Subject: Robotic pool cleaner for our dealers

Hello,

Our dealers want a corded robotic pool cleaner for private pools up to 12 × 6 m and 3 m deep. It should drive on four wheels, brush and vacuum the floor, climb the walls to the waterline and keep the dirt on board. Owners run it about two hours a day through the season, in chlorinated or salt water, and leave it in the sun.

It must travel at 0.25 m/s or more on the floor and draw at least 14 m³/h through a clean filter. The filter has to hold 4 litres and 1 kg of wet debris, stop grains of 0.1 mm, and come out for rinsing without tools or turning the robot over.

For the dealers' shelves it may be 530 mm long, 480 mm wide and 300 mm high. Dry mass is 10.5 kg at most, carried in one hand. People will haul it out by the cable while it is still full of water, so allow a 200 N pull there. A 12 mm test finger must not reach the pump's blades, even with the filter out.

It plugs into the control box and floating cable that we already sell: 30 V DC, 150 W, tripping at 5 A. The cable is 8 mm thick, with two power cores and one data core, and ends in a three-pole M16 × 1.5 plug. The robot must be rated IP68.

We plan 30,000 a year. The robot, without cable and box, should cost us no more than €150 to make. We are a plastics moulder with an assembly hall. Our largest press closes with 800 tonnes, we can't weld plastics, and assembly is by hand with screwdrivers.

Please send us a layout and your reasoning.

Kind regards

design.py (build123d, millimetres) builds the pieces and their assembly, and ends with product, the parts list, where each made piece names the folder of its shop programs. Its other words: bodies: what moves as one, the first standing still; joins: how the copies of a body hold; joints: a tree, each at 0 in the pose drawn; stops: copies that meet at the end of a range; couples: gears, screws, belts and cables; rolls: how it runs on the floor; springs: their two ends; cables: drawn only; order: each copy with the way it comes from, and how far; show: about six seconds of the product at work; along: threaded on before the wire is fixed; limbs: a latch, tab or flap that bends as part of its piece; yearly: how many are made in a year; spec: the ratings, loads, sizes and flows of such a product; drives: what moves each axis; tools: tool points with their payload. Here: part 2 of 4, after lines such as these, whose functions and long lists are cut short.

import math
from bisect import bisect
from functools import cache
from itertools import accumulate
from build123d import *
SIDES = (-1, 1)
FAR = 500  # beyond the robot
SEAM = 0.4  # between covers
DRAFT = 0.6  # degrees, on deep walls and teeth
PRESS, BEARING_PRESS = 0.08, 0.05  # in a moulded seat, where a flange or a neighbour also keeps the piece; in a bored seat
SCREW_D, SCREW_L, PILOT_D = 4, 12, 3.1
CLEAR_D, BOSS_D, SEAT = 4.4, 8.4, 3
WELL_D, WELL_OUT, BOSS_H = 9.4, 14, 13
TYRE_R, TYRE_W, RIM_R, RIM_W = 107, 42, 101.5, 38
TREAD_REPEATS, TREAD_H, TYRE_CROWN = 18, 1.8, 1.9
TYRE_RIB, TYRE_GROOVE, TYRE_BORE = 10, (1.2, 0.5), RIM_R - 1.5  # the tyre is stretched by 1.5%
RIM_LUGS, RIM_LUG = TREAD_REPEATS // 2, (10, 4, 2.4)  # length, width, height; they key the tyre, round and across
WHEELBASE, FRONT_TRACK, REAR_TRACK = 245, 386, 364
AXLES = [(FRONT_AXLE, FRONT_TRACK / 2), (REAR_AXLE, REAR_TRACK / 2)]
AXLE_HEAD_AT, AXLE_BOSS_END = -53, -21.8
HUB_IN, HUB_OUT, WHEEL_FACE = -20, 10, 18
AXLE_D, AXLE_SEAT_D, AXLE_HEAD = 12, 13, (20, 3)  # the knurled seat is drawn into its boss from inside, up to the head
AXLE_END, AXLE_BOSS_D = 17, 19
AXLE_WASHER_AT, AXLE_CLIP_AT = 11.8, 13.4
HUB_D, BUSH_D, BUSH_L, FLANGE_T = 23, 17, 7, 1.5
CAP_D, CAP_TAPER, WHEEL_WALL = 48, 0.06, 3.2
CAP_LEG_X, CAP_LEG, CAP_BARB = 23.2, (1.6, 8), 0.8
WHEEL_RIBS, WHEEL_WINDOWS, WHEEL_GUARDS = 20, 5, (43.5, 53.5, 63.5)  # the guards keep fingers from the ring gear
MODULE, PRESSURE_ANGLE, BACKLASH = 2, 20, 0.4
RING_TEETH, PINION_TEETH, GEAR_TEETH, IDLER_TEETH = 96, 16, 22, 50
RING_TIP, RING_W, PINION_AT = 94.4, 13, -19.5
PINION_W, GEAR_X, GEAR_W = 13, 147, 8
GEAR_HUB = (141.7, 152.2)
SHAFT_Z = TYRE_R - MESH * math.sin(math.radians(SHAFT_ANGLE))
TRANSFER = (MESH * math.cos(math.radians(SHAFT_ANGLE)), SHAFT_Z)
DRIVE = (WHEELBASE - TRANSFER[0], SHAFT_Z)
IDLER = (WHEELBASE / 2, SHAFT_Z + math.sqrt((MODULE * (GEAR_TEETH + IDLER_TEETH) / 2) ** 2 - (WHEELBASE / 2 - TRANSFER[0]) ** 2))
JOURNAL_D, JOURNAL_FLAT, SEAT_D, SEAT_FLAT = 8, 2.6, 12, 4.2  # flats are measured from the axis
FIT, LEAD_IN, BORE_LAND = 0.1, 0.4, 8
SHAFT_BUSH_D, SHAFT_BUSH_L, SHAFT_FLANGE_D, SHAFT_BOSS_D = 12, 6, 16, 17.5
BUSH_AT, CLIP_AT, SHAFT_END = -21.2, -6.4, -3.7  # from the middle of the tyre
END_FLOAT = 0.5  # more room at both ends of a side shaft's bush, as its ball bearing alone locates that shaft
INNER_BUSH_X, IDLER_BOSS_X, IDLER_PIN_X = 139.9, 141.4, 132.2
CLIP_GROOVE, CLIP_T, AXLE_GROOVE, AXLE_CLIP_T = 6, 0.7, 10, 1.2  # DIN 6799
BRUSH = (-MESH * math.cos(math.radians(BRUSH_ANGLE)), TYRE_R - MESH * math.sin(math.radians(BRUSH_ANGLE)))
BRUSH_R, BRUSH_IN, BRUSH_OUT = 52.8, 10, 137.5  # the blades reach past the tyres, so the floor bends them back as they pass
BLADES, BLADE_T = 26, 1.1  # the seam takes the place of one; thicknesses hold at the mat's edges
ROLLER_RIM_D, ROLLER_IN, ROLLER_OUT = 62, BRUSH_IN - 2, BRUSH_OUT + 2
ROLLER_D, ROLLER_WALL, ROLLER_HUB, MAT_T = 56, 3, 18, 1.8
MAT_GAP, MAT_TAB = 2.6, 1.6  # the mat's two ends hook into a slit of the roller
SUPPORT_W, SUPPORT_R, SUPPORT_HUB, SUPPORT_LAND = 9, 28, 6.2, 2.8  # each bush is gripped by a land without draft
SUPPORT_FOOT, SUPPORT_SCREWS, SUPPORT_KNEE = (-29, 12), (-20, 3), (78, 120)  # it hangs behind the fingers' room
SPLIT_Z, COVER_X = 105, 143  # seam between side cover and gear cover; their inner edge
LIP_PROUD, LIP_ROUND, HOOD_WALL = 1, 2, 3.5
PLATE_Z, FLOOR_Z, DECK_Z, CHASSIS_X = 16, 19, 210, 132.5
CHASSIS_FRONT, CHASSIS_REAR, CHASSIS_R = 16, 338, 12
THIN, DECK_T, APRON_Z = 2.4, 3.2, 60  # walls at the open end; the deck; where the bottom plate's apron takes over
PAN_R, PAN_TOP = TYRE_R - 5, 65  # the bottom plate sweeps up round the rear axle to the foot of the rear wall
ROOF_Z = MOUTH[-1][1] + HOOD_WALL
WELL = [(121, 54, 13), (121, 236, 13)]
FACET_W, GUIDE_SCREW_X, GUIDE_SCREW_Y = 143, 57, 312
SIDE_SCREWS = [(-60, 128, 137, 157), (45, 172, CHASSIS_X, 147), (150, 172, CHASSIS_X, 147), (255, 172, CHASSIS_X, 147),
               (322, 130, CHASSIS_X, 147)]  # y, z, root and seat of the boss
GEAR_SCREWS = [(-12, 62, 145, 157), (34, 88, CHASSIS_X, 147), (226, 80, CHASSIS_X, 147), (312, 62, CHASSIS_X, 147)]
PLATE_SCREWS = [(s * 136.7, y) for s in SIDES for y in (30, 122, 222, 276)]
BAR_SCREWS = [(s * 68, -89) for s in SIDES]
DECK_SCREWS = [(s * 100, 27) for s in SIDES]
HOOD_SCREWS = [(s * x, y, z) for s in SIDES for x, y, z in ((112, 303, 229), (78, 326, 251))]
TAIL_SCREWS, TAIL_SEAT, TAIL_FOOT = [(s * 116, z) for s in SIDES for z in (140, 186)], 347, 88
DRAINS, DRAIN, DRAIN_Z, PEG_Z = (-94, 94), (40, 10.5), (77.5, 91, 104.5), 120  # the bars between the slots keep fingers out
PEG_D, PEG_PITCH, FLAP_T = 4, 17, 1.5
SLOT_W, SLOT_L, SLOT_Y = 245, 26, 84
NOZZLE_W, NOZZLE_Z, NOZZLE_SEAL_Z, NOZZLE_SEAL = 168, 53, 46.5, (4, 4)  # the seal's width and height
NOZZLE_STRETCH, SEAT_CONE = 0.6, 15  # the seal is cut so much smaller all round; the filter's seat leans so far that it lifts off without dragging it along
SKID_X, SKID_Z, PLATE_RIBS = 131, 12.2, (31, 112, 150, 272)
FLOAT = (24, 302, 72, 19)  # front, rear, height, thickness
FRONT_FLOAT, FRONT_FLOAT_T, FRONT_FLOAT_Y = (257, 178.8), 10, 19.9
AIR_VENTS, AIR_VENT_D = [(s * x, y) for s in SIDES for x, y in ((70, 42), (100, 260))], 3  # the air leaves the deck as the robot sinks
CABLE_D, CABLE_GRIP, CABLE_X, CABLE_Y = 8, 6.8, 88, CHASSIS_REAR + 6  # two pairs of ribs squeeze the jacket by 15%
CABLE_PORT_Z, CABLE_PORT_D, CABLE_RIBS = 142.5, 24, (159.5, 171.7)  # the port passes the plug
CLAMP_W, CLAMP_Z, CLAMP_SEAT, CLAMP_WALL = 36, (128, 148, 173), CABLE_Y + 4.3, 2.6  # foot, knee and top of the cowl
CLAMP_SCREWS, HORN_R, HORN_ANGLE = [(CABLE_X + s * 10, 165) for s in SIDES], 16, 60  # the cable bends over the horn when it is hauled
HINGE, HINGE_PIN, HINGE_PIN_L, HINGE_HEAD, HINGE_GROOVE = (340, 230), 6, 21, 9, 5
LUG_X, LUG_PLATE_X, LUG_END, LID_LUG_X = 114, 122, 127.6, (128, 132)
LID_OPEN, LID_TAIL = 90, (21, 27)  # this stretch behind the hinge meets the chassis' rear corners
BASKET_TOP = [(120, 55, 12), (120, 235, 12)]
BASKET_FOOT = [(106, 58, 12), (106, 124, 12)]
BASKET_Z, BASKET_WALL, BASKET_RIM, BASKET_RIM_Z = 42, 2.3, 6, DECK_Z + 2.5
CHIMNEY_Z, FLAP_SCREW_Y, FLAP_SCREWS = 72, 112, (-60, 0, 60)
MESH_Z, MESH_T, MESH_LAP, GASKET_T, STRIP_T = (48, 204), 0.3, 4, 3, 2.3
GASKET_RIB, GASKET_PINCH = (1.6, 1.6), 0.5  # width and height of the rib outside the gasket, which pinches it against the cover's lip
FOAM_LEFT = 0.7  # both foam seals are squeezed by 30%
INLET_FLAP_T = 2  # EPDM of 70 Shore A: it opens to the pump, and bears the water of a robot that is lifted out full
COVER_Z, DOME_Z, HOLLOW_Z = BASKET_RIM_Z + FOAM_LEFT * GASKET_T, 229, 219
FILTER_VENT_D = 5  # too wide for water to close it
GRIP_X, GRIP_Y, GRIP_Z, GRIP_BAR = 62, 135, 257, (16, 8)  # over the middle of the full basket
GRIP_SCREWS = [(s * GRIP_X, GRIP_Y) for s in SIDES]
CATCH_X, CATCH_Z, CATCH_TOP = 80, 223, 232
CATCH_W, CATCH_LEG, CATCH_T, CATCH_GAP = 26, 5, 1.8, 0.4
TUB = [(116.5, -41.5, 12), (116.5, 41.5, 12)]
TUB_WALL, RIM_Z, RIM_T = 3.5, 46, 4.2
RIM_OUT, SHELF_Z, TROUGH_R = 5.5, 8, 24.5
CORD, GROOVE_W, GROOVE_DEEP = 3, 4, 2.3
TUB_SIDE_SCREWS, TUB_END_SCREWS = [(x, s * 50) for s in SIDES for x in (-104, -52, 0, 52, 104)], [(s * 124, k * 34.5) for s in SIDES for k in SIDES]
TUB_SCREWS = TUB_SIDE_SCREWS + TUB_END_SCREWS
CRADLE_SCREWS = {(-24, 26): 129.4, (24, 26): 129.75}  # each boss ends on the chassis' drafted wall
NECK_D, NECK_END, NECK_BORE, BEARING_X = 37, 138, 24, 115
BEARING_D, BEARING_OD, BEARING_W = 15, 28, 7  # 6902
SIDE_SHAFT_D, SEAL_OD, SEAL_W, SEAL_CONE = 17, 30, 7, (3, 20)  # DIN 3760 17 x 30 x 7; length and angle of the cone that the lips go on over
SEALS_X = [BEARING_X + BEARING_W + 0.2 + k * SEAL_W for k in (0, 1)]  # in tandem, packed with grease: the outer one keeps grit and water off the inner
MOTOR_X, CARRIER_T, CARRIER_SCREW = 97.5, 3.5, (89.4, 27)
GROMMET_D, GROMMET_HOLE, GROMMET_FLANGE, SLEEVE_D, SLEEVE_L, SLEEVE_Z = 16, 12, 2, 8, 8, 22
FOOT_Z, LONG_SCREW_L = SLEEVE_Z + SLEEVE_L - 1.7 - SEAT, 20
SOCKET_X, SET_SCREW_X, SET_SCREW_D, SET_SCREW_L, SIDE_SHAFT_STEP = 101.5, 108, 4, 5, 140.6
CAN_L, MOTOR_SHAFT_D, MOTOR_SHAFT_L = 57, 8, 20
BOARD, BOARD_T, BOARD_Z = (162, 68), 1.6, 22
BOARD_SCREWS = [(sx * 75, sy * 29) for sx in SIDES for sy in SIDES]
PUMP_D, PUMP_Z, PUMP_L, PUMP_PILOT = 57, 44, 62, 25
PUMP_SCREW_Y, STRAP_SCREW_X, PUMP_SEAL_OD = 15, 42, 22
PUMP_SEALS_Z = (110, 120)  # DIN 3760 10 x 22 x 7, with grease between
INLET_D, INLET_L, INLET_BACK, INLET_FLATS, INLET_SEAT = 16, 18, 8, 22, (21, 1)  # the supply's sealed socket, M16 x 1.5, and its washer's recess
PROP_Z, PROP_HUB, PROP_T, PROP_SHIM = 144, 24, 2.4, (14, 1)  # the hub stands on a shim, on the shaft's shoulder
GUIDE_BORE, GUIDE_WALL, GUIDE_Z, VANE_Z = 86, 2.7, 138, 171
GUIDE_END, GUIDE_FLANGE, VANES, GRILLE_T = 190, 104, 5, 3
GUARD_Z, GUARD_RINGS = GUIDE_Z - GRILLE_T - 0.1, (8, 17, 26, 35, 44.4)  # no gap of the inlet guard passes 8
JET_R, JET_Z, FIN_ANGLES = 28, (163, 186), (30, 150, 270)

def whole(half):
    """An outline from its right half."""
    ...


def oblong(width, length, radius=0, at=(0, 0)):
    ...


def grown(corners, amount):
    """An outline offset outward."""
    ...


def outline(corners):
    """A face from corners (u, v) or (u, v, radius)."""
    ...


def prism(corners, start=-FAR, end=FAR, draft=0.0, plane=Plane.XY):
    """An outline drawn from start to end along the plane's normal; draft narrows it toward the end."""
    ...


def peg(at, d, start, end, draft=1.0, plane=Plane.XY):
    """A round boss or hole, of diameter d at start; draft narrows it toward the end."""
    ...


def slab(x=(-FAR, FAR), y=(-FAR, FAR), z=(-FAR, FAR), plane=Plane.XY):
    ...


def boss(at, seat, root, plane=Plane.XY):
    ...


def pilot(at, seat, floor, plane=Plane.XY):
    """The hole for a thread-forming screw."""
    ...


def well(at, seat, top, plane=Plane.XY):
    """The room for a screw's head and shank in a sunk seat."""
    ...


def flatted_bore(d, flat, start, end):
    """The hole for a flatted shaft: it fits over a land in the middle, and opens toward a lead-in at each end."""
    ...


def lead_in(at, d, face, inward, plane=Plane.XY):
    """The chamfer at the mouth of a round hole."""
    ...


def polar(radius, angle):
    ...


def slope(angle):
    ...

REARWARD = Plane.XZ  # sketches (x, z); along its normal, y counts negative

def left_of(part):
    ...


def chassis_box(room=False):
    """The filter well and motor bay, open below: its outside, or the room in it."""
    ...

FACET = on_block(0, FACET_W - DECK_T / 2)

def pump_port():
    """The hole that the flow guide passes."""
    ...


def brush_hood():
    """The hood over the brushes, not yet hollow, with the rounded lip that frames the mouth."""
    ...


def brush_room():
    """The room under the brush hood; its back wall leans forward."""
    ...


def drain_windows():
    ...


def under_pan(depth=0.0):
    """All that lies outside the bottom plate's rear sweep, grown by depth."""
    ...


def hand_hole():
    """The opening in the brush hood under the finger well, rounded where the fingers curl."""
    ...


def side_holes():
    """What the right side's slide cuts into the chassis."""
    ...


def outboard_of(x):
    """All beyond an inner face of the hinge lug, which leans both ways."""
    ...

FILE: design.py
def make_chassis():
    hinge_y, hinge_z = HINGE
    with BuildPart() as side:
        for y, z, root, seat in SIDE_SCREWS + GEAR_SCREWS:
            add(boss((y, z), seat, root - 2, Plane.YZ))
        for at, middle in AXLES:
            add(peg(at, AXLE_BOSS_D, middle + AXLE_BOSS_END, middle + AXLE_HEAD_AT, -1, Plane.YZ))
            for angle in range(45, 360, 90):  # gussets
                plane, root = Plane((0, *at), (1, 0, 0), (0, *polar(1, angle))), middle + AXLE_HEAD_AT
                add(prism([(root + 1, 8), (root + 1, 21), (root + 4, 21), (middle - 34, 8)], -2, 2, plane=plane)
                    & prism(oblong(2.8, 60), root, middle, 1, Plane((0, *at), plane.z_dir, (1, 0, 0))))
        add(prism(oblong(32.5, 44, 4, (1.25, TYRE_R - 7)), 134, FRONT_TRACK / 2 + AXLE_HEAD_AT + 4, 2, Plane.YZ))
        add(peg(TRANSFER, SHAFT_BOSS_D, INNER_BUSH_X, CHASSIS_X - 1, -1, Plane.YZ))
        add(peg(IDLER, JOURNAL_D + 7, IDLER_BOSS_X, CHASSIS_X - 1, -1, Plane.YZ))
        add([prism(oblong(9.4, 20, 2, (y, FLOOR_Z + 3)), CHASSIS_X - 1, x + 4.4, 2, Plane.YZ) & slab(z=(FLOOR_Z, FAR)) for x, y in PLATE_SCREWS if x > 0])
        # The hinge lug, its long eye, and the buffer that stops the open lid
        rear, foot = CHASSIS_REAR - 0.3, DECK_Z - 4
        add(prism([(hinge_y - 29, foot), (hinge_y - 4.5, hinge_z + 7, 7), (hinge_y + 7, hinge_z + 7, 7), (hinge_y + 7, hinge_z - 5, 5), (rear, hinge_z - 16, 5),
                   (rear, foot)], LUG_PLATE_X - 1, LUG_END, DRAFT, Plane.YZ) & outboard_of(LUG_PLATE_X))
        add(prism([(hinge_y - 6.1, foot), (hinge_y - 5.7, hinge_z + 5.7, 5.5), (hinge_y + 5.7, hinge_z + 5.7, 5.5), (hinge_y + 5.7, hinge_z - 5.7, 5),
                   (rear - 0.3, hinge_z - 6.2), (rear - 0.1, foot)], LUG_X - 1, LUG_PLATE_X + 1, plane=Plane.YZ) & outboard_of(LUG_X))
        add(prism([(CHASSIS_REAR + u, hinge_z - v) for u, v in ((0, LID_TAIL[0] + 1), (0, LID_TAIL[1] + 1), (-14, LID_TAIL[1] + 1), (-14, LID_TAIL[0] + 1))],
                  LUG_PLATE_X, CHASSIS_X, DRAFT, Plane.YZ))
    with BuildPart() as chassis:
        add([brush_hood(), chassis_box(), side.part, left_of(side.part)])
        add([peg((s * GUIDE_SCREW_X, FACET[1]), BOSS_D, -GUIDE_SCREW_Y, -285, -1, REARWARD) for s in SIDES])
        add([peg((x, y), WELL_OUT + 1, z, DECK_Z - 1, -1) for x, y, z in HOOD_SCREWS])
        add([boss(at, -TAIL_SEAT, -CHASSIS_REAR + 1, REARWARD) for at in TAIL_SCREWS])
        add([peg((x + k * PEG_PITCH, PEG_Z), PEG_D, -CHASSIS_REAR + 1, -CHASSIS_REAR - 4.5, 0, REARWARD) for x in DRAINS for k in (-1, 0, 1)])
        add([boss(at, -CLAMP_SEAT, -CHASSIS_REAR + 1, REARWARD) for at in CLAMP_SCREWS])
        add([prism(oblong(CABLE_D, 2.4, at=(CABLE_X, z)), -CHASSIS_REAR + 1, CABLE_GRIP / 2 - CABLE_Y, 5, REARWARD) for z in CABLE_RIBS])
        add([chassis_box(room=True), brush_room(), under_pan(FLOOR_Z - PLATE_Z)], mode=Mode.SUBTRACT)
        add([boss(at, DECK_Z - 12, DECK_Z - 1) for at in DECK_SCREWS])
        add([prism(oblong(20, 2.4, at=(s * 60, PLATE_RIBS[0])), DECK_Z - 1, DECK_Z - 28, DRAFT) for s in SIDES])  # they keep the front float
        add([pilot(at, DECK_Z, DECK_Z - 10) for at in DECK_SCREWS] + [peg(at, AIR_VENT_D, DECK_Z, DECK_Z - 4) for at in AIR_VENTS], mode=Mode.SUBTRACT)
        add([slab(x=(3 - CHASSIS_X, CHASSIS_X - 3), y=(10, 24), z=(0, APRON_Z)), prism(whole(WELL), DECK_Z - 5, DECK_Z, -1), pump_port(),
             *drain_windows()], mode=Mode.SUBTRACT)
        add([hole for one in side_holes() for hole in (one, one.mirror(Plane.YZ))], mode=Mode.SUBTRACT)
        add([hole for x, y, z in HOOD_SCREWS for hole in well((x, y), z, DECK_Z - 5)], mode=Mode.SUBTRACT)
        add([pilot(at, FLOOR_Z, FLOOR_Z + 10) for at in PLATE_SCREWS], mode=Mode.SUBTRACT)
        add([pilot(at, -seat, 10.3 - seat, REARWARD) for seat, places in ((TAIL_SEAT, TAIL_SCREWS), (CLAMP_SEAT, CLAMP_SCREWS)) for at in places], mode=Mode.SUBTRACT)
        add([pilot((s * GUIDE_SCREW_X, FACET[1]), -GUIDE_SCREW_Y, -GUIDE_SCREW_Y + 11, REARWARD) for s in SIDES], mode=Mode.SUBTRACT)
        add(peg((CABLE_X, CABLE_PORT_Z), CABLE_PORT_D, -CHASSIS_REAR, -CHASSIS_REAR + 6, 1, REARWARD), mode=Mode.SUBTRACT)
        add([peg(at, CLEAR_D, ROOF_Z, ROOF_Z - 5, -1) for at in [*BAR_SCREWS, *((0, y) for y in SUPPORT_SCREWS)]], mode=Mode.SUBTRACT)
        add(hand_hole(), mode=Mode.SUBTRACT)
    return chassis.part


def nozzle(depth=0.0):
    """The funnel from the suction slot to the filter, grown by depth."""
    sections = [(SLOT_W + 2 * depth * 1.7, SLOT_L, PLATE_Z), (NOZZLE_W + 2 * depth, SLOT_L - 1, BASKET_Z - 3),
                (NOZZLE_W + 2 * depth - 0.4, SLOT_L - 1.4, NOZZLE_Z)]
    return Solid.make_loft([Plane.XY.offset(z) * outline(oblong(w, l + 2 * depth, 6 + depth, (0, SLOT_Y))).outer_wire() for w, l, z in sections], ruled=True)


NOZZLE_TOP = oblong(NOZZLE_W + 2 * THIN - 0.3, SLOT_L + 2 * THIN - 1.3, 6 + THIN, (0, SLOT_Y))  # where its seal sits
NOZZLE_RING = [grown(NOZZLE_TOP, NOZZLE_SEAL[0] - NOZZLE_STRETCH), grown(NOZZLE_TOP, -NOZZLE_STRETCH)]  # foam, stretched over the nozzle


def make_nozzle_seal():
    with BuildPart() as seal:
        with BuildSketch():
            add(outline(NOZZLE_RING[0]))
            add(outline(NOZZLE_RING[1]), mode=Mode.SUBTRACT)
        extrude(amount=NOZZLE_SEAL[1])
    return seal.part


def make_bottom_plate():
    inner, thick, flat_end = CHASSIS_X - THIN - 0.8, FLOOR_Z - PLATE_Z, PLATE_SCREWS[-1][1] + 8
    with BuildPart() as plate:
        with BuildSketch(Plane.XY.offset(PLATE_Z)):
            add(outline(whole([(COVER_X - SEAM, CHASSIS_FRONT - 3), (COVER_X - SEAM, CHASSIS_REAR)])))
            with Locations(PLATE_SCREWS):
                Circle(CLEAR_D / 2, mode=Mode.SUBTRACT)
        extrude(amount=thick)
        add(under_pan(thick) & prism(oblong(2 * (COVER_X - SEAM), 2 * CHASSIS_REAR), FLOOR_Z, PAN_TOP, DRAFT))
        rib = prism([(109, FLOOR_Z), (109, FLOOR_Z + 3.5), (flat_end, FLOOR_Z + 3.5), (CHASSIS_REAR - 4, PAN_TOP - 4), (CHASSIS_REAR - 4, FLOOR_Z)], plane=Plane.YZ)
        add([prism(oblong(2.4, 2 * FAR, at=(x, 0)), FLOOR_Z, PAN_TOP, DRAFT) & rib for x in (-90, -30, 30, 90)])
        add(under_pan(), mode=Mode.SUBTRACT)
        add(prism(oblong(2 * inner + 6, 3.2, at=(0, CHASSIS_FRONT - 1.35)), FLOOR_Z, APRON_Z + 4, DRAFT))  # the apron behind the brushes lies on the front wall
        add([prism(oblong(2, flat_end - CHASSIS_FRONT + 1, at=(s * (inner - 1), (flat_end + CHASSIS_FRONT - 1) / 2)), FLOOR_Z, FLOOR_Z + 3, 2) for s in SIDES])
        add([prism(oblong(2 * inner - 2, 2.2, at=(0, y)), FLOOR_Z, FLOOR_Z + 18, DRAFT) for y in PLATE_RIBS])
        # Skids keep the screw heads off the liner; the lip draws the water along the floor
        runner = prism([(CHASSIS_FRONT - 2, PLATE_Z), (CHASSIS_FRONT + 8, SKID_Z), (flat_end - 2, SKID_Z), (flat_end + 6, PLATE_Z)], plane=Plane.YZ)
        add([prism(oblong(2.4, 2 * FAR, at=(s * SKID_X, 0)), PLATE_Z, SKID_Z, 2) & runner for s in SIDES])
        slot = oblong(SLOT_W, SLOT_L, 6, (0, SLOT_Y))
        add(prism(grown(slot, 2.6), PLATE_Z, SKID_Z, 5) - prism(slot, PLATE_Z, SKID_Z, -5))
        for s in SIDES:  # tongues that close the slots under the motor block's necks
            add(prism(oblong(3.2, NECK_D, at=(s * (inner + 1.6), DRIVE[0])), FLOOR_Z, SHAFT_Z - 5, DRAFT) - peg(DRIVE, NECK_D + 0.6, -FAR, FAR, 0, Plane.YZ))
        add(nozzle(THIN))
        ribs = [prism(oblong(2, SLOT_L + 2 * THIN + 3.6, at=(k * 25, SLOT_Y)), FLOOR_Z, NOZZLE_SEAL_Z, DRAFT) for k in range(-3, 4)]  # the seal stands on them
        add([*ribs, prism(oblong(NOZZLE_W + 2 * THIN + 4.6, 2, at=(0, SLOT_Y)), FLOOR_Z, NOZZLE_SEAL_Z, DRAFT)])
        add(nozzle(), mode=Mode.SUBTRACT)
    return plate.part


def make_brush_support():
    y, z = BRUSH
    top = ROOF_Z - HOOD_WALL
    (front, rear), (low, high) = SUPPORT_FOOT, SUPPORT_KNEE
    edge = [(front, top), (front - 1, high, 15), (y - SUPPORT_R - 1, low, 20), (y - SUPPORT_R, z - SUPPORT_R, SUPPORT_R - 1),
            (y + SUPPORT_R - 6, z - SUPPORT_R, SUPPORT_R - 1), (rear, top)]
    with BuildPart() as support:
        add([prism(edge, 0, s * SUPPORT_W / 2, 1.5, Plane.YZ) for s in SIDES])
        fillet([e for s in (0, -1) for e in support.faces().sort_by(Axis.X)[s].edges() if e.center().Z < top - 1], 2.6)
        add([prism(grown(edge, -4), s * SUPPORT_W / 2, s * 1.4, 2, Plane.YZ) for s in SIDES], mode=Mode.SUBTRACT)
        # Hub, foot and bosses
        add([peg(BRUSH, SHAFT_BOSS_D + 0.5, 0, s * SUPPORT_HUB, 1, Plane.YZ) for s in SIDES])
        add([prism(oblong(rear - front + 1, 2 * SEAT, at=((front + rear) / 2, top)), 0, s * 12, 2, Plane.YZ) & slab(z=(0, top)) for s in SIDES])
        add([peg((0, at), BOSS_D, top, top - BOSS_H, 0) for at in SUPPORT_SCREWS])
        add([pilot((0, at), top, top - 10.5) for at in SUPPORT_SCREWS], mode=Mode.SUBTRACT)
        for s in SIDES:
            land = s * SUPPORT_LAND
            add([peg(BRUSH, SHAFT_BUSH_D, 0, land, 0, Plane.YZ), peg(BRUSH, SHAFT_BUSH_D, land, s * SUPPORT_HUB, -DRAFT, Plane.YZ),
                 lead_in(BRUSH, SHAFT_BUSH_D, s * SUPPORT_HUB, -s, Plane.YZ)], mode=Mode.SUBTRACT)
    return support.part


DRAIN_FLAP, PEG_HOLE = oblong(DRAIN[0] + 10, 58, 4, (0, -23)), PEG_D - 0.2


def make_drain_flap():
    with BuildPart() as flap:
        with BuildSketch():
            add(outline(DRAIN_FLAP))
            with GridLocations(PEG_PITCH, 0, 3, 1):
                Circle(PEG_HOLE / 2, mode=Mode.SUBTRACT)
        extrude(amount=FLAP_T)
    return flap.part


FLOAT_Z = SIDE_SCREWS[1][1]


def make_float():
    front, rear, height, thickness = FLOAT
    with BuildPart() as body:
        add(prism(oblong(rear - front, height, 14, ((front + rear) / 2, 0)), 0, thickness, 2))
        fillet(body.edges().group_by(Axis.Z)[-1], 3)
        for y, z, root, seat in SIDE_SCREWS:
            if z == FLOAT_Z:
                add([peg((y, 0), BOSS_D - 0.8, 0, seat - root - 1, -1), peg((y, 0), WELL_OUT + 1.5, seat - root - 1, thickness, -2)], mode=Mode.SUBTRACT)
    return body.part


def make_front_float():
    with BuildPart() as body:
        with BuildSketch():
            add(outline(oblong(*FRONT_FLOAT, 8)))
        extrude(amount=FRONT_FLOAT_T)
    return body.part


def basket(depth=0.0):
    """The filter basket's outside, or what lies deeper than depth in it."""
    lean = (BASKET_TOP[1][1] - BASKET_FOOT[1][1]) / (DECK_Z - BASKET_Z)
    sections = []
    for z in (BASKET_Z + depth, BASKET_RIM_Z):
        t = (z - BASKET_Z) / (DECK_Z - BASKET_Z)
        (x, front, r), (_, rear, _) = ([a + (b - a) * t for a, b in zip(foot, top)] for foot, top in zip(BASKET_FOOT, BASKET_TOP))
        sections.append(Plane.XY.offset(z) * outline(whole([(x - depth, front + depth, r - depth),
                (x - depth, rear - depth * math.hypot(1, lean), r - depth)])).outer_wire())
    return Solid.make_loft(sections, ruled=True)


def basket_wall(name):
    """The plane of one wall's mesh, which lies flush in its inner face, with its normal inward, and the mesh's outline on it."""
    (x0, f0, r), (_, b0, _) = BASKET_FOOT
    (x1, f1, _), (_, b1, _) = BASKET_TOP
    r -= 0.5
    foot, top = {"front": ([(r - x0, f0), (x0 - r, f0)], [(r - x1, f1), (x1 - r, f1)]), "rear": ([(x0 - r, b0), (r - x0, b0)], [(x1 - r, b1), (r - x1, b1)]),
                 "right": ([(x0, f0 + r), (x0, b0 - r - 1)], [(x1, f1 + r), (x1, b1 - r - 1)])}[name]
    rise = lambda k, z: Vector(*foot[k], BASKET_Z) + (Vector(*top[k], DECK_Z) - Vector(*foot[k], BASKET_Z)) * ((z - BASKET_Z) / (DECK_Z - BASKET_Z))
    corners = [rise(0, MESH_Z[0]), rise(1, MESH_Z[0]), rise(1, MESH_Z[1]), rise(0, MESH_Z[1])]
    along = (corners[1] - corners[0]).normalized()
    plane = Plane(corners[0], along, (corners[3] - corners[0]).cross(along))
    return plane.offset(BASKET_WALL - MESH_T), grown([(*tuple(plane.to_local_coords(c))[:2], 4) for c in corners], -1.5)


def basket_windows(name, out=0.0):
    """The openings of one wall, drawn square out of the mould's side; with out, the slide that forms them."""
    plane, corners = basket_wall(name)
    side = Plane.YZ if name == "right" else REARWARD
    seen = [(*tuple(side.to_local_coords(plane.from_local_coords((u, v, MESH_T - BASKET_WALL / 2))))[:2], 4) for u, v, _ in grown(corners, -MESH_LAP)]
    start, end = {"front": (-75, 0), "rear": (-100, -300), "right": (90, 200)}[name]
    with BuildPart() as windows:
        add(prism(grown(seen, out), start, end, plane=side))
        if not out:
            bars = (112, 165) if name == "right" else (-52, 0, 52)
            add([prism(oblong(4.5, FAR, at=(u, 0)), plane=side)
                 for u in bars[:1 if name == "right" else 3]] + [prism(oblong(FAR, 4.5, at=(0, 128)), plane=side)], mode=Mode.SUBTRACT)
        add(basket(BASKET_WALL), mode=Mode.SUBTRACT)
    return windows.part


def chimney(depth=0.0):
    """The inlet's bore, grown by depth. Its conical mouth finds the nozzle, squeezes the seal and lets go of it again."""
    seat, middle, throat = FOAM_LEFT * NOZZLE_SEAL[0] + depth, NOZZLE_SEAL_Z + NOZZLE_SEAL[1] / 2, NOZZLE_SEAL_Z + NOZZLE_SEAL[1] + 1
    cone = lambda z: (middle - z) * slope(SEAT_CONE)
    levels = [(BASKET_Z, cone(BASKET_Z)), (throat, cone(throat)), (CHIMNEY_Z, cone(throat) - 0.3)]
    return Solid.make_loft([Plane.XY.offset(z) * outline(grown(NOZZLE_TOP, seat + more)).outer_wire() for z, more in levels], ruled=True)


def boss_hollows():
    """The flap's bosses are hollowed from below."""
    return [peg((x, FLAP_SCREW_Y), 5.2, BASKET_Z, CHIMNEY_Z - 12) for x in FLAP_SCREWS]


# The four catches: x points outward from the edge of the rim, y up
CATCHES = [Plane((s * CATCH_X, y + way * BASKET_RIM, 0), (0, way, 0), (way, 0, 0)) for (_, y, _), way in zip(BASKET_TOP, SIDES) for s in SIDES]


def upright(width, catch, start, end):
    """A drafted slice of that width through a catch."""
    return prism(oblong(width, 50, at=(catch.origin.X, catch.origin.Y)), start, end, DRAFT)


def catch_window(catch, reach=CATCH_T + 2):
    return upright(CATCH_W - 2 * CATCH_LEG, catch, DECK_Z - 1, CATCH_Z) & slab(x=(0, reach), plane=catch)


def mesh_places():
    """The front, rear, right and left panels."""
    front, rear, side = (basket_wall(name)[0] for name in ("front", "rear", "right"))
    across = ((-v.X, v.Y, v.Z) for v in (side.origin + side.z_dir * MESH_T, side.x_dir, -side.z_dir))
    return [plane.location for plane in (front, rear, side, Plane(*across))]


def meshes():
    return [place * mesh_panel(name) for place, name in zip(mesh_places(), ("front", "rear", "right", "right"))]


def make_filter_frame():  # moulded over its meshes
    near, far = CATCH_GAP, CATCH_GAP + CATCH_T
    loop = [(-1, DECK_Z), (far + 0.25, DECK_Z), (far, CATCH_TOP), (far - 0.8, CATCH_TOP), (near + 0.2, CATCH_TOP - 3), (near, BASKET_RIM_Z), (-1, BASKET_RIM_Z)]
    with BuildPart() as frame:
        add(basket())
        add(prism(grown(whole(BASKET_TOP), BASKET_RIM), DECK_Z, BASKET_RIM_Z))
        add(basket(BASKET_WALL), mode=Mode.SUBTRACT)
        right = basket_windows("right")
        add([basket_windows("front"), basket_windows("rear"), right, left_of(right)], mode=Mode.SUBTRACT)
        add([prism(loop, -CATCH_W, CATCH_W, plane=catch) & upright(CATCH_W, catch, DECK_Z, CATCH_TOP) - catch_window(catch) for catch in CATCHES])
        add([chimney(BASKET_WALL), *(boss((x, FLAP_SCREW_Y), CHIMNEY_Z, BASKET_Z + 1) for x in FLAP_SCREWS)])
        add([prism(oblong(1.8, 9, at=(x, FLAP_SCREW_Y - 6)), BASKET_Z + 1, CHIMNEY_Z, DRAFT) for x in FLAP_SCREWS])
        add([chimney(), *boss_hollows(), *(pilot((x, FLAP_SCREW_Y), CHIMNEY_Z, CHIMNEY_Z - 10) for x in FLAP_SCREWS)], mode=Mode.SUBTRACT)
        add(meshes(), mode=Mode.SUBTRACT)
    return frame.part


def mesh_panel(name):
    with BuildPart() as panel:
        with BuildSketch():
            add(outline(basket_wall(name)[1]))
        extrude(amount=MESH_T)
    return panel.part


def make_front_mesh():
    return mesh_panel("front")


def make_rear_mesh():
    return mesh_panel("rear")


def make_side_mesh():
    return mesh_panel("right")


INLET_FLAP = oblong(NOZZLE_W + 16, 53, 5, (0, -21.5))


def make_inlet_flap():
    with BuildPart() as flap:
        with BuildSketch():
            add(outline(INLET_FLAP))
            with Locations([(x, 0) for x in FLAP_SCREWS]):
                Circle(SCREW_D / 2, mode=Mode.SUBTRACT)
        extrude(amount=INLET_FLAP_T)
    return flap.part


def make_flap_strip():
    with BuildPart() as strip:
        with BuildSketch():
            SlotOverall(NOZZLE_W + 6, 10)
            with Locations([(x, 0) for x in FLAP_SCREWS]):
                Circle(CLEAR_D / 2, mode=Mode.SUBTRACT)
        extrude(amount=STRIP_T)
    return strip.part


FILTER_LIP = grown([(x, min(y, BASKET_TOP[1][1] - 0.8), r) for x, y, r in whole(BASKET_TOP)], -BASKET_WALL - 0.7)
GASKET = [grown(whole(BASKET_TOP), 2.5), grown(FILTER_LIP, -0.25)]  # foam, pressed into the groove between the cover's lip and rib


def make_filter_gasket():
    with BuildPart() as gasket:
        with BuildSketch():
            add(outline(GASKET[0]))
            add(outline(GASKET[1]), mode=Mode.SUBTRACT)
        extrude(amount=GASKET_T)
    return gasket.part


def filter_dome(depth=0.0):
    """The cover's dome, with a hollow for the fingers under the grip."""
    with BuildPart() as dome:
        add(prism(grown(whole(BASKET_TOP), -6 - depth), COVER_Z, DOME_Z - depth, 12))
        fillet(dome.edges().group_by(Axis.Z)[-1], 5 - depth)
        hollow = prism(grown(oblong(2 * GRIP_X - 30, 70, 14, (0, GRIP_Y)), depth * 0.8), HOLLOW_Z - depth, DOME_Z + 1, -15)
        add(hollow.fillet(3 + depth, hollow.edges().group_by(Axis.Z)[0]), mode=Mode.SUBTRACT)
    return dome.part


NOSE = [(-15, COVER_Z + 1), (0, COVER_Z + 1), (CATCH_GAP + CATCH_T, CATCH_Z - 1.2), (CATCH_GAP + CATCH_T, CATCH_Z), (-15, CATCH_Z)]


def make_filter_cover():
    lip, rib, groove = BASKET_RIM_Z - 1.7, COVER_Z - GASKET_RIB[1], grown(GASKET[0], -GASKET_PINCH)
    with BuildPart() as cover:
        add([prism(grown(whole(BASKET_TOP), BASKET_RIM), COVER_Z, COVER_Z + BASKET_WALL), filter_dome()])
        for catch in CATCHES:
            add([prism(NOSE, -CATCH_W, CATCH_W, plane=catch) & upright(2.2, catch.offset(k * 6), COVER_Z, CATCH_Z) for k in (-1, 0, 1)])
        add([filter_dome(BASKET_WALL), peg((0, GRIP_Y - 55), FILTER_VENT_D, DOME_Z, DOME_Z - 3)], mode=Mode.SUBTRACT)  # the air leaves by a vent as the robot sinks
        add(prism(FILTER_LIP, COVER_Z, lip, 3) - prism(grown(FILTER_LIP, -2), COVER_Z, lip, -3))
        add(prism(grown(groove, GASKET_RIB[0]), COVER_Z, rib, 3) - prism(groove, COVER_Z, rib, -3))
        add([boss(at, DOME_Z - 12, DOME_Z - 1) for at in GRIP_SCREWS])
        add([pilot(at, DOME_Z, DOME_Z - 10) for at in GRIP_SCREWS], mode=Mode.SUBTRACT)
    return cover.part


def grip_bar(depth=0.0):
    width, height = GRIP_BAR
    bar = prism(oblong(2 * GRIP_X + width - 2 * depth, width - 2 * depth, width / 2 - depth - 0.5, (0, GRIP_Y)), GRIP_Z, GRIP_Z - height + depth, 1)
    return bar.fillet(5 - depth, bar.edges().group_by(Axis.Z)[0])


def make_filter_grip():
    with BuildPart() as grip:
        add([grip_bar(), *(peg(at, WELL_OUT, DOME_Z, GRIP_Z, -1) for at in GRIP_SCREWS)])
        add([grip_bar(BASKET_WALL), *(hole for at in GRIP_SCREWS for hole in well(at, DOME_Z, GRIP_Z))], mode=Mode.SUBTRACT)
    return grip.part


# ---------------------------------------------------------------- wheels, gears and brushes


def teeth(count, root, tip, extra):
    """An involute outline with a tooth on +x, thicker than half a pitch by extra."""
    base = MODULE * count / 2 * math.cos(math.radians(PRESSURE_ANGLE))
    involute = lambda radius: math.sqrt(max((radius / base) ** 2 - 1, 0)) - math.acos(min(base / radius, 1))
    half = lambda radius: math.degrees((math.pi * MODULE / 2 + extra) / (MODULE * count) + involute(MODULE * count / 2) - involute(radius))
    start, edges = max(root, base), []
    for k in range(count):
        middle = 360 * k / count
        up, down = ([polar(r, middle + way * half(r)) for r in (start, (start + tip) / 2, tip)] for way in (-1, 1))
        feet = polar(root, middle - half(root)), polar(root, middle + half(root)), polar(root, middle + 360 / count - half(root))
        edges += [Edge.make_line(feet[0], up[0])] * (root < base) if root < base else []
        edges += [Edge.make_three_point_arc(*up), Edge.make_line(up[2], down[2]), Edge.make_three_point_arc(*down[::-1])]
        edges += [Edge.make_line(down[0], feet[1])] if root < base else []
        edges.append(Edge.make_line(feet[1], feet[2]))
    return Wire(edges)


def spur(count, less=0.0):
    return teeth(count, MODULE * (count / 2 - 1.25) - less, MODULE * (count / 2 + 1) - less, -BACKLASH / 2 - 2.2 * less)


def turned(profile):
    """A profile (radius, z) swept round the z axis."""
    return Solid.revolve(Plane.XZ * outline(profile), 360, Axis.Z)


WHEEL_WEB = PINION_AT + PINION_W + 1  # where the ring's teeth end
WHEEL_DISH = [(RING_TIP - 1, WHEEL_WEB), (76, WHEEL_FACE - WHEEL_WALL - 1)]


def wheel_windows():
    window = prism([(35, -8, 4), (68, -27, 5), (72, 0, 60), (68, 27, 5), (35, 8, 4)], WHEEL_DISH[1][1] - 3, WHEEL_FACE + 2, -2)
    window -= [turned([(r - 1.8, 0), (r + 1.8, 0), (r + 1.3, 2 * WHEEL_FACE), (r - 1.3, 2 * WHEEL_FACE)]) for r in WHEEL_GUARDS]
    return [slot.rotate(Axis.Z, 360 * k / WHEEL_WINDOWS) for slot in window.solids() for k in range(WHEEL_WINDOWS)]


def rim_lugs(play=0.0):
    """The rim's lugs, or with play the tyre's pockets."""
    length, width, height = (size + play * k for size, k in zip(RIM_LUG, (2, 2, 1)))
    side = [(length / 2, 0), (length / 2 - 0.1, width / 2), (0.1 - length / 2, width / 2), (-length / 2, 0), (0.1 - length / 2, -width / 2), (length / 2 - 0.1, -width / 2)]
    crown = turned([(0, -width), (RIM_R + height - 0.2, -width), (RIM_R + height, 0), (RIM_R + height - 0.2, width), (0, width)])
    lug = prism(side, TYRE_BORE - 1, TYRE_R, plane=Plane.YZ) & crown
    return [lug.rotate(Axis.Z, 360 * (k / RIM_LUGS + 0.25 / TREAD_REPEATS)) for k in range(RIM_LUGS)]


def make_wheel():
    w, half, recess_z = WHEEL_WALL, RIM_W / 2, HUB_OUT - WHEEL_WALL
    (r0, z0), (r1, z1) = WHEEL_DISH
    less = RING_W * slope(DRAFT)
    bore = [(BUSH_D / 2 + LEAD_IN, HUB_OUT), (BUSH_D / 2, HUB_OUT - LEAD_IN), (BUSH_D / 2, HUB_IN + LEAD_IN), (BUSH_D / 2 + LEAD_IN, HUB_IN)]
    with BuildPart() as wheel:
        with BuildSketch(Plane.XZ):
            add(outline([(RIM_R, 0), (RIM_R - 0.2, half), (RIM_R - w + 0.4, half),
                         (RIM_R - w, z0 + w, 1), (r0 + 1.6, z0 + w, 2), (r1 + 1.5, z1 + w, 6), (CAP_D / 2 + 0.5, WHEEL_FACE + 1, 1),
                         (CAP_D / 2, WHEEL_FACE - 3), (CAP_D / 2 - CAP_TAPER, HUB_OUT), *bore, (HUB_D / 2 - 0.3, HUB_IN), (HUB_D / 2, recess_z, 1),
                         (CAP_D / 2 + w, recess_z, 2),
                         (CAP_D / 2 + w + 0.3, WHEEL_FACE + 1 - w, 1), (r1, z1, 4), (r0, z0), (RING_TIP - 0.8, -half), (RIM_R - 0.2, -half)]))
        revolve(axis=Axis.Z)
        add(rim_lugs())
        gaps = [Pos(0, 0, z) * teeth(RING_TEETH, RING_TIP - d, MODULE * (RING_TEETH / 2 + 1.25) - d, BACKLASH / 2 + 0.1 - 2.2 * d)
                for z, d in ((-half, -less / 2), (z0, less / 2))]
        add(Solid.make_loft(gaps, ruled=True) - peg((0, 0), 2 * HUB_D, -half, z0, 0), mode=Mode.SUBTRACT)
        rib = prism([(r1 + 2, z1 + 1.5), (r0 + 1, z0 + 1.5), (RIM_R - 1.5, z0 + 1.5), (RIM_R - 1.5, half - 4)], -2, 2,
                    plane=Plane.XZ) & prism(oblong(2 * RIM_R, 2.4), z0, half, 1)
        add([rib.rotate(Axis.Z, 360 * k / WHEEL_RIBS) for k in range(WHEEL_RIBS)])
        add(wheel_windows(), mode=Mode.SUBTRACT)
        add([prism(oblong(3.1, CAP_LEG[1] + 1.5, at=(s * (CAP_LEG_X - 1.35), 0)), recess_z - 1, HUB_OUT) for s in SIDES], mode=Mode.SUBTRACT)  # for the cap's legs
    return wheel.part


def make_tyre():
    half, lip = TYRE_W / 2, RIM_W / 2
    fall = lambda z: TYRE_CROWN * (z / lip) ** 2

    def band(radius, width):
        """All inside the crowned face of that radius."""
        with BuildPart() as ring:
            with BuildSketch(Plane.XZ):
                with BuildLine():
                    top = ThreePointArc((radius - fall(width), -width), (radius, 0), (radius - fall(width), width))
                    Polyline(top @ 1, (TYRE_BORE - 3, width), (TYRE_BORE - 3, -width), top @ 0)
                make_face()
            revolve(axis=Axis.Z)
        return ring.part

    # Each repeat: two fingers a side on a wide stretch of the middle rib, and a small notch at each edge between them
    finger = [(14, 4.2), (11, 7.3), (8.4, 7.3), (7.3, 18.5), (4.3, 18.5), (3.2, 7.3)]
    upper = [*finger, *((-u, v) for u, v in finger[::-1])]
    lug = prism([*upper, *((-u, -v) for u, v in upper)], RIM_R - 1, TYRE_R + 1, plane=Plane.YZ)
    notches = [prism([(-3.2, s * 22), (3.2, s * 22), (0.8, s * 13), (-0.8, s * 13)], 0, 4,
                     plane=Plane((RIM_R + 4.1, 0, 0), (0, 1, 0), (1, 0, s * slope(9)))) for s in SIDES]
    pattern = peg((0, 0), 2 * TYRE_R + 6, -TYRE_RIB / 2, TYRE_RIB / 2, 0) + [lug.rotate(Axis.Z, 360 * (k + 0.25) / TREAD_REPEATS) for k in range(TREAD_REPEATS)]
    with BuildPart() as tyre:
        add(band(TYRE_R - TREAD_H, half))
        fillet([e for e in tyre.edges().filter_by(GeomType.CIRCLE) if e.length > 2 * math.pi * RIM_R], 1.5)
        add([notch.rotate(Axis.Z, 360 * (k + 0.75) / TREAD_REPEATS) for k in range(TREAD_REPEATS) for notch in notches], mode=Mode.SUBTRACT)
        add(band(TYRE_R, half - 1) & pattern)
        add(turned([(0, -half), (TYRE_BORE, -half), (TYRE_BORE, lip), (TYRE_BORE - 2, lip), (TYRE_BORE - 2, half), (0, half)]), mode=Mode.SUBTRACT)
        width, deep = TYRE_GROOVE
        add([turned([(TYRE_R - deep, 0), (TYRE_R + deep, -width), (TYRE_R + deep, width)]), *rim_lugs(FIT)], mode=Mode.SUBTRACT)
    return tyre.part


def flanged_bush(bore, d, length, flange):
    with BuildPart() as bush:
        with BuildSketch(Plane.XZ):
            add(outline([(bore / 2, 0.6 - length), (bore / 2 + 0.6, -length), (d / 2 - 0.4, -length), (d / 2, 0.8 - length), (d / 2, 0), (flange / 2, 0),
                         (flange / 2, FLANGE_T), (bore / 2 + 0.5, FLANGE_T), (bore / 2, FLANGE_T - 0.5)]))
        revolve(axis=Axis.Z)
    return bush.part


def make_wheel_bush():
    return flanged_bush(AXLE_D + 0.25, BUSH_D + PRESS, BUSH_L, HUB_D)


def make_shaft_bush():
    return flanged_bush(JOURNAL_D + 0.25, SHAFT_BUSH_D + PRESS, SHAFT_BUSH_L, SHAFT_FLANGE_D)


def cap_gaps(inner):
    """Where the cap's skirt is open round its legs, from the radius inner outward."""
    return [slab(x=sorted((s * inner, s * FAR)), y=(-CAP_LEG[1] / 2 - 1, CAP_LEG[1] / 2 + 1), z=(0, WHEEL_FACE - 0.5)) for s in SIDES]


def make_hub_cap():
    r, top, x, barb = CAP_D / 2 - 0.2, TYRE_W / 2 + 1, CAP_LEG_X, HUB_OUT - WHEEL_WALL + 0.2
    leg = [(x - CAP_LEG[0] - 0.1, top - 3), (x, top - 3), (x, barb), (x + CAP_BARB, barb - CAP_BARB), (x - 0.4, barb - 3.6), (x - CAP_LEG[0] + 0.1, barb - 3.6)]
    with BuildPart() as cap:
        with BuildSketch(Plane.XZ):
            add(outline([(0, top), (12, top, 60), (r - 0.2, top - 2, 2), (r, WHEEL_FACE - 3), (r - CAP_TAPER, HUB_OUT + 0.8), (r - 0.5, HUB_OUT),
                         (r - 1.8, HUB_OUT), (r - 2, top - 4, 0.5), (12, top - 2.3, 50), (0, top - 2.3)]))
        revolve(axis=Axis.Z)
        add(cap_gaps(x - 3), mode=Mode.SUBTRACT)
        legs = [prism([(s * u, v) for u, v in leg], -CAP_LEG[1] / 2, CAP_LEG[1] / 2, plane=REARWARD) for s in SIDES]
        add([one & peg((0, 0), 2 * CAP_D, 0, WHEEL_FACE + 0.6, 0) for one in legs])
    return cap.part


def shaft_profile(steps):
    """Corners (radius, z) of steps (diameter, from, to); each outside corner has its lead-in, and a seal's track its cone."""
    corners = []
    for (d, a, b), before, after in zip(steps, [0, *(step[0] for step in steps)], [*(step[0] for step in steps[1:]), 0]):
        rise, fall = (min(LEAD_IN, (d - other) / 2) for other in (before, after))
        long, fall = (SEAL_CONE[0], SEAL_CONE[0] * slope(SEAL_CONE[1])) if b == SIDE_SHAFT_STEP else (fall, fall)
        corners += [(d / 2 - rise, a), (d / 2, a + rise)] if before < d else [(d / 2, a)]
        corners += [(d / 2, b - long), (d / 2 - fall, b)] if after < d else [(d / 2, b)]
    return [p for p, q in zip(corners, [None, *corners]) if not q or math.dist(p, q) > 1e-6]


def shaft(steps, flats=(), groove=None):
    """flats: (distance from the axis, from, to); groove: (diameter, from, to)."""
    with BuildPart() as part:
        with BuildSketch(Plane.XZ):
            add(outline([(0, steps[0][1]), *shaft_profile(steps), (0, steps[-1][2])]))
            if groove:
                with Locations((groove[0] / 2, groove[1])):
                    Rectangle(5, groove[2] - groove[1], align=Align.MIN, mode=Mode.SUBTRACT)
        revolve(axis=Axis.Z)
        for distance, a, b in flats:
            add(slab(x=(distance, 20), z=(a, b)), mode=Mode.SUBTRACT)
    return part.part


def pinion_shaft(middle, steps, flat_from, flat_to=None, more=0.0):
    """Steps, flats and groove of a shaft whose pinion runs in the wheel at middle; steps: (diameter, from) up to the journal, which is longer by more."""
    journal, end, groove = middle + BUSH_AT - SHAFT_BUSH_L - 0.3 - more, middle + SHAFT_END, middle + CLIP_AT
    starts = [*steps, (JOURNAL_D, journal), (0, end)]
    return ([(d, a, b) for (d, a), (_, b) in zip(starts, starts[1:])], [(SEAT_FLAT, flat_from, flat_to or journal), (JOURNAL_FLAT, middle + PINION_AT, end)],
            (CLIP_GROOVE, groove, groove + CLIP_T + 0.05))

# The bearing slides over the socket and is pressed against the shoulder of the seals' track
SIDE_SHAFT = pinion_shaft(REAR_TRACK / 2, [(BEARING_D - 0.2, SOCKET_X), (BEARING_D, BEARING_X - 0.5), (SIDE_SHAFT_D, BEARING_X + BEARING_W), (SEAT_D, SIDE_SHAFT_STEP)],
                          SIDE_SHAFT_STEP + 0.3, more=2 * END_FLOAT)
TRANSFER_SHAFT = pinion_shaft(FRONT_TRACK / 2, [(JOURNAL_D, INNER_BUSH_X - SHAFT_BUSH_L + 0.5), (SEAT_D, GEAR_HUB[0])], GEAR_HUB[0])
BRUSH_SHAFT = pinion_shaft(FRONT_TRACK / 2, [(JOURNAL_D, 0.5), (SEAT_D, ROLLER_IN)], ROLLER_IN, ROLLER_OUT)
SOCKET_DEEP = MOTOR_X + MOTOR_SHAFT_L + 1 - SOCKET_X
AXLE_STEPS = [(AXLE_HEAD[0], AXLE_HEAD_AT - AXLE_HEAD[1], AXLE_HEAD_AT), (AXLE_SEAT_D, AXLE_HEAD_AT, AXLE_BOSS_END - 0.5), (AXLE_D, AXLE_BOSS_END - 0.5, AXLE_END)]
AXLE_CLIP_GROOVE = (AXLE_GROOVE, AXLE_CLIP_AT, AXLE_CLIP_AT + AXLE_CLIP_T + 0.05)


def make_stub_axle():
    return shaft(AXLE_STEPS, groove=AXLE_CLIP_GROOVE)


def make_side_shaft():
    with BuildPart() as part:
        add(shaft(*SIDE_SHAFT))
        add([peg((0, 0), MOTOR_SHAFT_D, SOCKET_X, SOCKET_X + SOCKET_DEEP, 0), lead_in((0, 0), MOTOR_SHAFT_D, SOCKET_X, 1)], mode=Mode.SUBTRACT)
        add(peg((0, SET_SCREW_X), SET_SCREW_D, 0, SIDE_SHAFT_D, 0, Plane.YZ), mode=Mode.SUBTRACT)  # M4
    return part.part


def make_transfer_shaft():
    return shaft(*TRANSFER_SHAFT)


def make_brush_shaft():
    return shaft(*BRUSH_SHAFT)


def make_pinion():
    less = PINION_W * slope(DRAFT)
    with BuildPart() as pinion:
        add(Solid.make_loft([spur(PINION_TEETH, -less / 2), Pos(0, 0, PINION_W) * spur(PINION_TEETH, less / 2)], ruled=True))
        add(peg((0, 0), 22, 0, PINION_W - 2.8, 2) - peg((0, 0), 14, 0, PINION_W - 2.8, -2), mode=Mode.SUBTRACT)
        add(flatted_bore(JOURNAL_D, JOURNAL_FLAT, 0, PINION_W), mode=Mode.SUBTRACT)
    return pinion.part


HUB_ENDS = [x - GEAR_X for x in GEAR_HUB]


def web_gear(count, hub, bore):
    """A gear with its web in the middle, on z = 0."""
    rim = MODULE * (count - 2.5) - 5.4
    with BuildPart() as gear:
        with BuildSketch():
            add(Face(spur(count)))
        extrude(amount=GEAR_W / 2, both=True)
        for end in HUB_ENDS:
            add(peg((0, 0), rim, math.copysign(GEAR_W / 2, end), math.copysign(1.4, end), 3), mode=Mode.SUBTRACT)
            add(peg((0, 0), hub, 0, end, 2))
        add(bore, mode=Mode.SUBTRACT)
        if count > 2 * GEAR_TEETH:
            with BuildSketch():
                with PolarLocations(rim * 0.3, 6):
                    Circle(rim * 0.11)
            extrude(amount=GEAR_W, both=True, mode=Mode.SUBTRACT)
    return gear.part


def make_transfer_gear():
    return web_gear(GEAR_TEETH, SEAT_D + 5.6, flatted_bore(SEAT_D, SEAT_FLAT, *HUB_ENDS))


def make_idler_gear():
    bore = JOURNAL_D + 0.24
    return web_gear(IDLER_TEETH, JOURNAL_D + 6, [peg((0, 0), bore, *HUB_ENDS, 0), *(lead_in((0, 0), bore, end, -s) for s, end in zip(SIDES, HUB_ENDS))])


ROLLER_L = (ROLLER_OUT - ROLLER_IN) / 2


def make_roller_half():
    disc = BRUSH_IN - ROLLER_IN
    with BuildPart() as roller:
        with BuildSketch():
            Circle(ROLLER_RIM_D / 2)  # the rim keeps the mat in place
        extrude(amount=disc)
        add(peg((0, 0), ROLLER_D - 0.7, ROLLER_L, 0, -0.8))
        chamfer(roller.edges().group_by(Axis.Z)[-1], 0.5)
        add(peg((0, 0), ROLLER_D - 2 * ROLLER_WALL, disc, ROLLER_L, -0.8), mode=Mode.SUBTRACT)
        add(prism(oblong(20, MAT_GAP + 2 * MAT_TAB - 0.2, at=(ROLLER_D / 2, 0)), disc, ROLLER_L, -DRAFT), mode=Mode.SUBTRACT)
        add(peg((0, 0), SEAT_D + 6, disc, ROLLER_HUB, 1))
        add([prism(oblong(19, 2, at=(17, 0)), disc, ROLLER_HUB - 3, 1).rotate(Axis.Z, a) for a in range(30, 360, 60)])
        add(flatted_bore(SEAT_D, SEAT_FLAT, 0, ROLLER_HUB), mode=Mode.SUBTRACT)
        with BuildSketch():
            with PolarLocations(17, 6):
                Circle(3.5)  # lets the air out
        extrude(amount=disc, mode=Mode.SUBTRACT)
    return roller.part


def make_brush_mat():
    width, draft = BRUSH_OUT - BRUSH_IN, 0.52
    swell = width / 2 * slope(draft)
    bore, root, tip, hook = ROLLER_D / 2 - 0.1, ROLLER_D / 2 + MAT_T, BRUSH_R - swell, ROLLER_D / 2 - ROLLER_WALL - 0.3
    near, far = MAT_GAP / 2, MAT_GAP / 2 + MAT_TAB
    fin = [(root - 0.5, -BLADE_T * 0.7), (tip, -BLADE_T / 2, 0.4), (tip, BLADE_T / 2, 0.4), (root - 0.5, BLADE_T * 0.7)]
    tab = [(root - 0.7, near), (hook - 2.3, near), (hook - 2.3, far - 0.2), (hook, far + 1.8), (hook, far), (root - 0.7, far)]
    with BuildPart() as mat:
        with BuildSketch(Plane.XZ):
            add(outline([(bore, 0), (root, 0), (root + swell, width / 2), (bore - 1.5 * swell, width / 2)]))
        revolve(axis=Axis.Z)
        add(prism(oblong(20, MAT_GAP, at=(root, 0)), 0, width / 2, draft), mode=Mode.SUBTRACT)
        add([prism([(u, s * v) for u, v in tab], 0, width / 2, -draft) for s in SIDES])
        with PolarLocations(0, BLADES - 1, 360 / BLADES, 360 - 360 / BLADES):
            add(prism(fin, 0, width / 2, -draft))
        mirror(about=Plane.XY.offset(width / 2))
    return mat.part


# ---------------------------------------------------------------- motor block and pump


def tub_body(depth=0.0):
    """The tub's outside, or what lies deeper than depth in it."""
    half = TUB[1][1]
    section = whole([(half + 0.5, RIM_Z + 9), (half - 0.6, SHELF_Z, 8), (TROUGH_R + 0.4, SHELF_Z, 2), (TROUGH_R, -TROUGH_R, TROUGH_R - 1)])
    return prism(grown(whole(TUB), -depth), RIM_Z, -TROUGH_R - 1, DRAFT) & prism(grown(section, -depth), plane=Plane.YZ)


def block_rim():
    with BuildSketch() as rim:
        add(outline(grown(whole(TUB), RIM_OUT)))
        with Locations([(x, y - math.copysign(3, y)) for x, y in TUB_SIDE_SCREWS]):
            SlotOverall(BOSS_D + 7, BOSS_D + 1, rotation=90)
        with Locations([(x - math.copysign(3, x), y) for x, y in TUB_END_SCREWS]):
            SlotOverall(BOSS_D + 6.4, BOSS_D + 1)
    return rim.sketch


SEAL_LINE = grown(whole(TUB), 0.8)
CARRIER_SCREWS = [(sx * CARRIER_SCREW[0], sy * CARRIER_SCREW[1]) for sx in SIDES for sy in SIDES]


NECK_SEATS = [(BEARING_OD - BEARING_PRESS, BEARING_X, SEALS_X[0]), (SEAL_OD, SEALS_X[0], SEALS_X[1] + SEAL_W + 0.4)]  # diameter, from, to; bored after moulding


def neck_bores(stock=0.0):
    """The holes in the tub's right end, with stock left in the seats."""
    return [peg((0, 0), NECK_BORE, BEARING_X - 6, BEARING_X, 0, Plane.YZ), *(peg((0, 0), d - 2 * stock, a, b, 0, Plane.YZ) for d, a, b in NECK_SEATS),
            peg((0, 0), SEAL_OD, NECK_SEATS[-1][-1], NECK_END, -12, Plane.YZ),
            *(pilot(at, end, TUB[0][0] + 0.5, Plane.YZ) for at, end in CRADLE_SCREWS.items())]


def make_motor_tub(stock=0.0):
    with BuildPart() as tub:
        add(tub_body())
        with BuildSketch(Plane.XY.offset(RIM_Z)):
            add(block_rim())
        extrude(amount=-RIM_T, taper=1)
        add([peg(at, BOSS_D, RIM_Z - 1, RIM_Z - 12, 1) for at in TUB_SCREWS])
        webs = [oblong(2.6, 8, at=(x, y - math.copysign(6, y))) for x, y in TUB_SIDE_SCREWS] + [oblong(8, 2.6, at=(x - math.copysign(6.5, x), y)) for x, y in TUB_END_SCREWS]
        add([prism(web, RIM_Z - 1, RIM_Z - 12, 1) for web in webs])  # they carry the bosses past the groove
        for s in SIDES:
            add(peg((0, 0), NECK_D, s * NECK_END, s * (TUB[0][0] - 2), -DRAFT, Plane.YZ) & peg((0, 0), NECK_D + 2, -FAR, FAR, 0, Plane.YZ))
            add([boss(at, s * end, s * (TUB[0][0] - 2), Plane.YZ) for at, end in CRADLE_SCREWS.items()])
        add(tub_body(TUB_WALL), mode=Mode.SUBTRACT)
        add(prism(grown(SEAL_LINE, GROOVE_W / 2), RIM_Z, RIM_Z - GROOVE_DEEP) - prism(grown(SEAL_LINE, -GROOVE_W / 2)), mode=Mode.SUBTRACT)
        add([hole for one in neck_bores(stock) for hole in (one, one.mirror(Plane.YZ))], mode=Mode.SUBTRACT)
        add([pilot(at, RIM_Z, RIM_Z - 10) for at in TUB_SCREWS], mode=Mode.SUBTRACT)
        floor = SHELF_Z + TUB_WALL
        for at in CARRIER_SCREWS:  # a sleeve stands on each boss, its grommet on the ribs
            add([boss(at, SLEEVE_Z, floor - 1), *(prism(oblong(*size, at=at), FOOT_Z - 1.7, floor - 1, -DRAFT) for size in ((13, 2), (2, 11)))])
            add([peg(at, SLEEVE_D + 0.4, SLEEVE_Z, FOOT_Z, -10), pilot(at, SLEEVE_Z, floor - 1.1)], mode=Mode.SUBTRACT)
        for at in BOARD_SCREWS:
            add(peg(at, 6.4, BOARD_Z, floor - 1, -1))
            add(peg(at, 2.35, BOARD_Z, floor, 0.5), mode=Mode.SUBTRACT)
    return tub.part


def make_cover_seal():
    with BuildPart() as seal:
        path = outline(SEAL_LINE).outer_wire()
        with BuildSketch(Plane(path @ 0, z_dir=path % 0)):
            Circle(CORD / 2)
        sweep(path=path)
    return seal.part


COVER_TOP = RIM_Z + TUB_WALL
PUMP_FACE = PUMP_Z + PUMP_L


def tower_room():
    r, seal_top = PUMP_D / 2, PUMP_SEALS_Z[0] + SEAL_W
    return turned([(0, RIM_Z), (r + 0.9, RIM_Z), (r + 0.2, PUMP_FACE), (PUMP_PILOT / 2 + 0.05, PUMP_FACE), (PUMP_PILOT / 2 + 0.05, PUMP_SEALS_Z[0] - 1.5),
                   (PUMP_SEAL_OD / 2, PUMP_SEALS_Z[0]),
                   (PUMP_SEAL_OD / 2, seal_top), (6, seal_top), (6, PUMP_SEALS_Z[1]), (0, PUMP_SEALS_Z[1])])


def make_motor_cover():
    r, neck, top = PUMP_D / 2 + TUB_WALL, PUMP_SEAL_OD / 2 + TUB_WALL, PUMP_SEALS_Z[1] + SEAL_W + 1.5
    spigot = grown(whole(TUB), -TUB_WALL - 0.3)
    with BuildPart() as cover:
        with BuildSketch(Plane.XY.offset(RIM_Z)):
            add(block_rim())
        extrude(amount=TUB_WALL, taper=1)
        add(turned([(0, COVER_TOP - 1), (r + 0.9, COVER_TOP - 1), (r + 0.1, PUMP_FACE + TUB_WALL, 4), (neck + 0.3, PUMP_FACE + TUB_WALL, 1.5),
                    (neck, top, 1), (PUMP_SEAL_OD / 2 + 0.5, top), (PUMP_SEAL_OD / 2, top - 1.5),
                    (PUMP_SEAL_OD / 2, PUMP_SEALS_Z[1]), (0, PUMP_SEALS_Z[1])]))
        add(prism(spigot, RIM_Z, RIM_Z - 3, 3) - prism(grown(spigot, -2.2), RIM_Z, RIM_Z - 3, -3))
        for s in SIDES:
            add([peg((s * STRAP_SCREW_X, 0), BOSS_D + 0.3, RIM_Z + 1, end, 1) for end in (PUMP_Z, PUMP_Z + 13)])
            add(pilot((s * STRAP_SCREW_X, 0), PUMP_Z, PUMP_Z + 10.5), mode=Mode.SUBTRACT)
            add([prism(oblong(97, 2.4, at=(s * 68.5, y)), COVER_TOP - 1, COVER_TOP + 6, 1) for y in (-24, 24)])
        # A deep rib keeps the O-ring squeezed between the screws; three fins carry the inlet guard and centre the flow guide
        add(prism(grown(SEAL_LINE, 1.3), COVER_TOP - 1, COVER_TOP + 16, 1) - prism(grown(SEAL_LINE, -1.3), COVER_TOP - 1, COVER_TOP + 16, -1))
        tip, end = GUIDE_BORE / 2 + 0.1, PROP_Z - 2.5
        fin = prism([(r - 2, COVER_TOP - 1), (tip + 0.9, COVER_TOP - 1), (tip, end, 1), (tip - 5, end, 1), (tip - 5.2, GUARD_Z), (tip - 19, GUARD_Z),
                     (neck - 1.5, top - 3), (neck - 1.5, PUMP_FACE + 1), (r - 2, PUMP_FACE + 1)], -2, 2, plane=Plane.XZ)
        fin &= prism(oblong(GUIDE_FLANGE, 3.4), RIM_Z, PROP_Z, DRAFT - 0.05)
        add([fin.rotate(Axis.Z, angle) for angle in FIN_ANGLES])
        add([prism(oblong(12, 2.4, at=(CABLE_X, s * (INLET_FLATS / 2 + 1.4))), RIM_Z, RIM_Z - 3, 3) for s in SIDES])  # the socket can't turn between them
        add(peg((CABLE_X, 0), INLET_SEAT[0], RIM_Z + INLET_SEAT[1], RIM_Z, -1), mode=Mode.SUBTRACT)
        add([tower_room(), peg((CABLE_X, 0), INLET_D + 0.2, RIM_Z + INLET_SEAT[1], COVER_TOP, -1), *(peg(at, CLEAR_D, RIM_Z, COVER_TOP, -1) for at in TUB_SCREWS)],
            mode=Mode.SUBTRACT)
    return cover.part
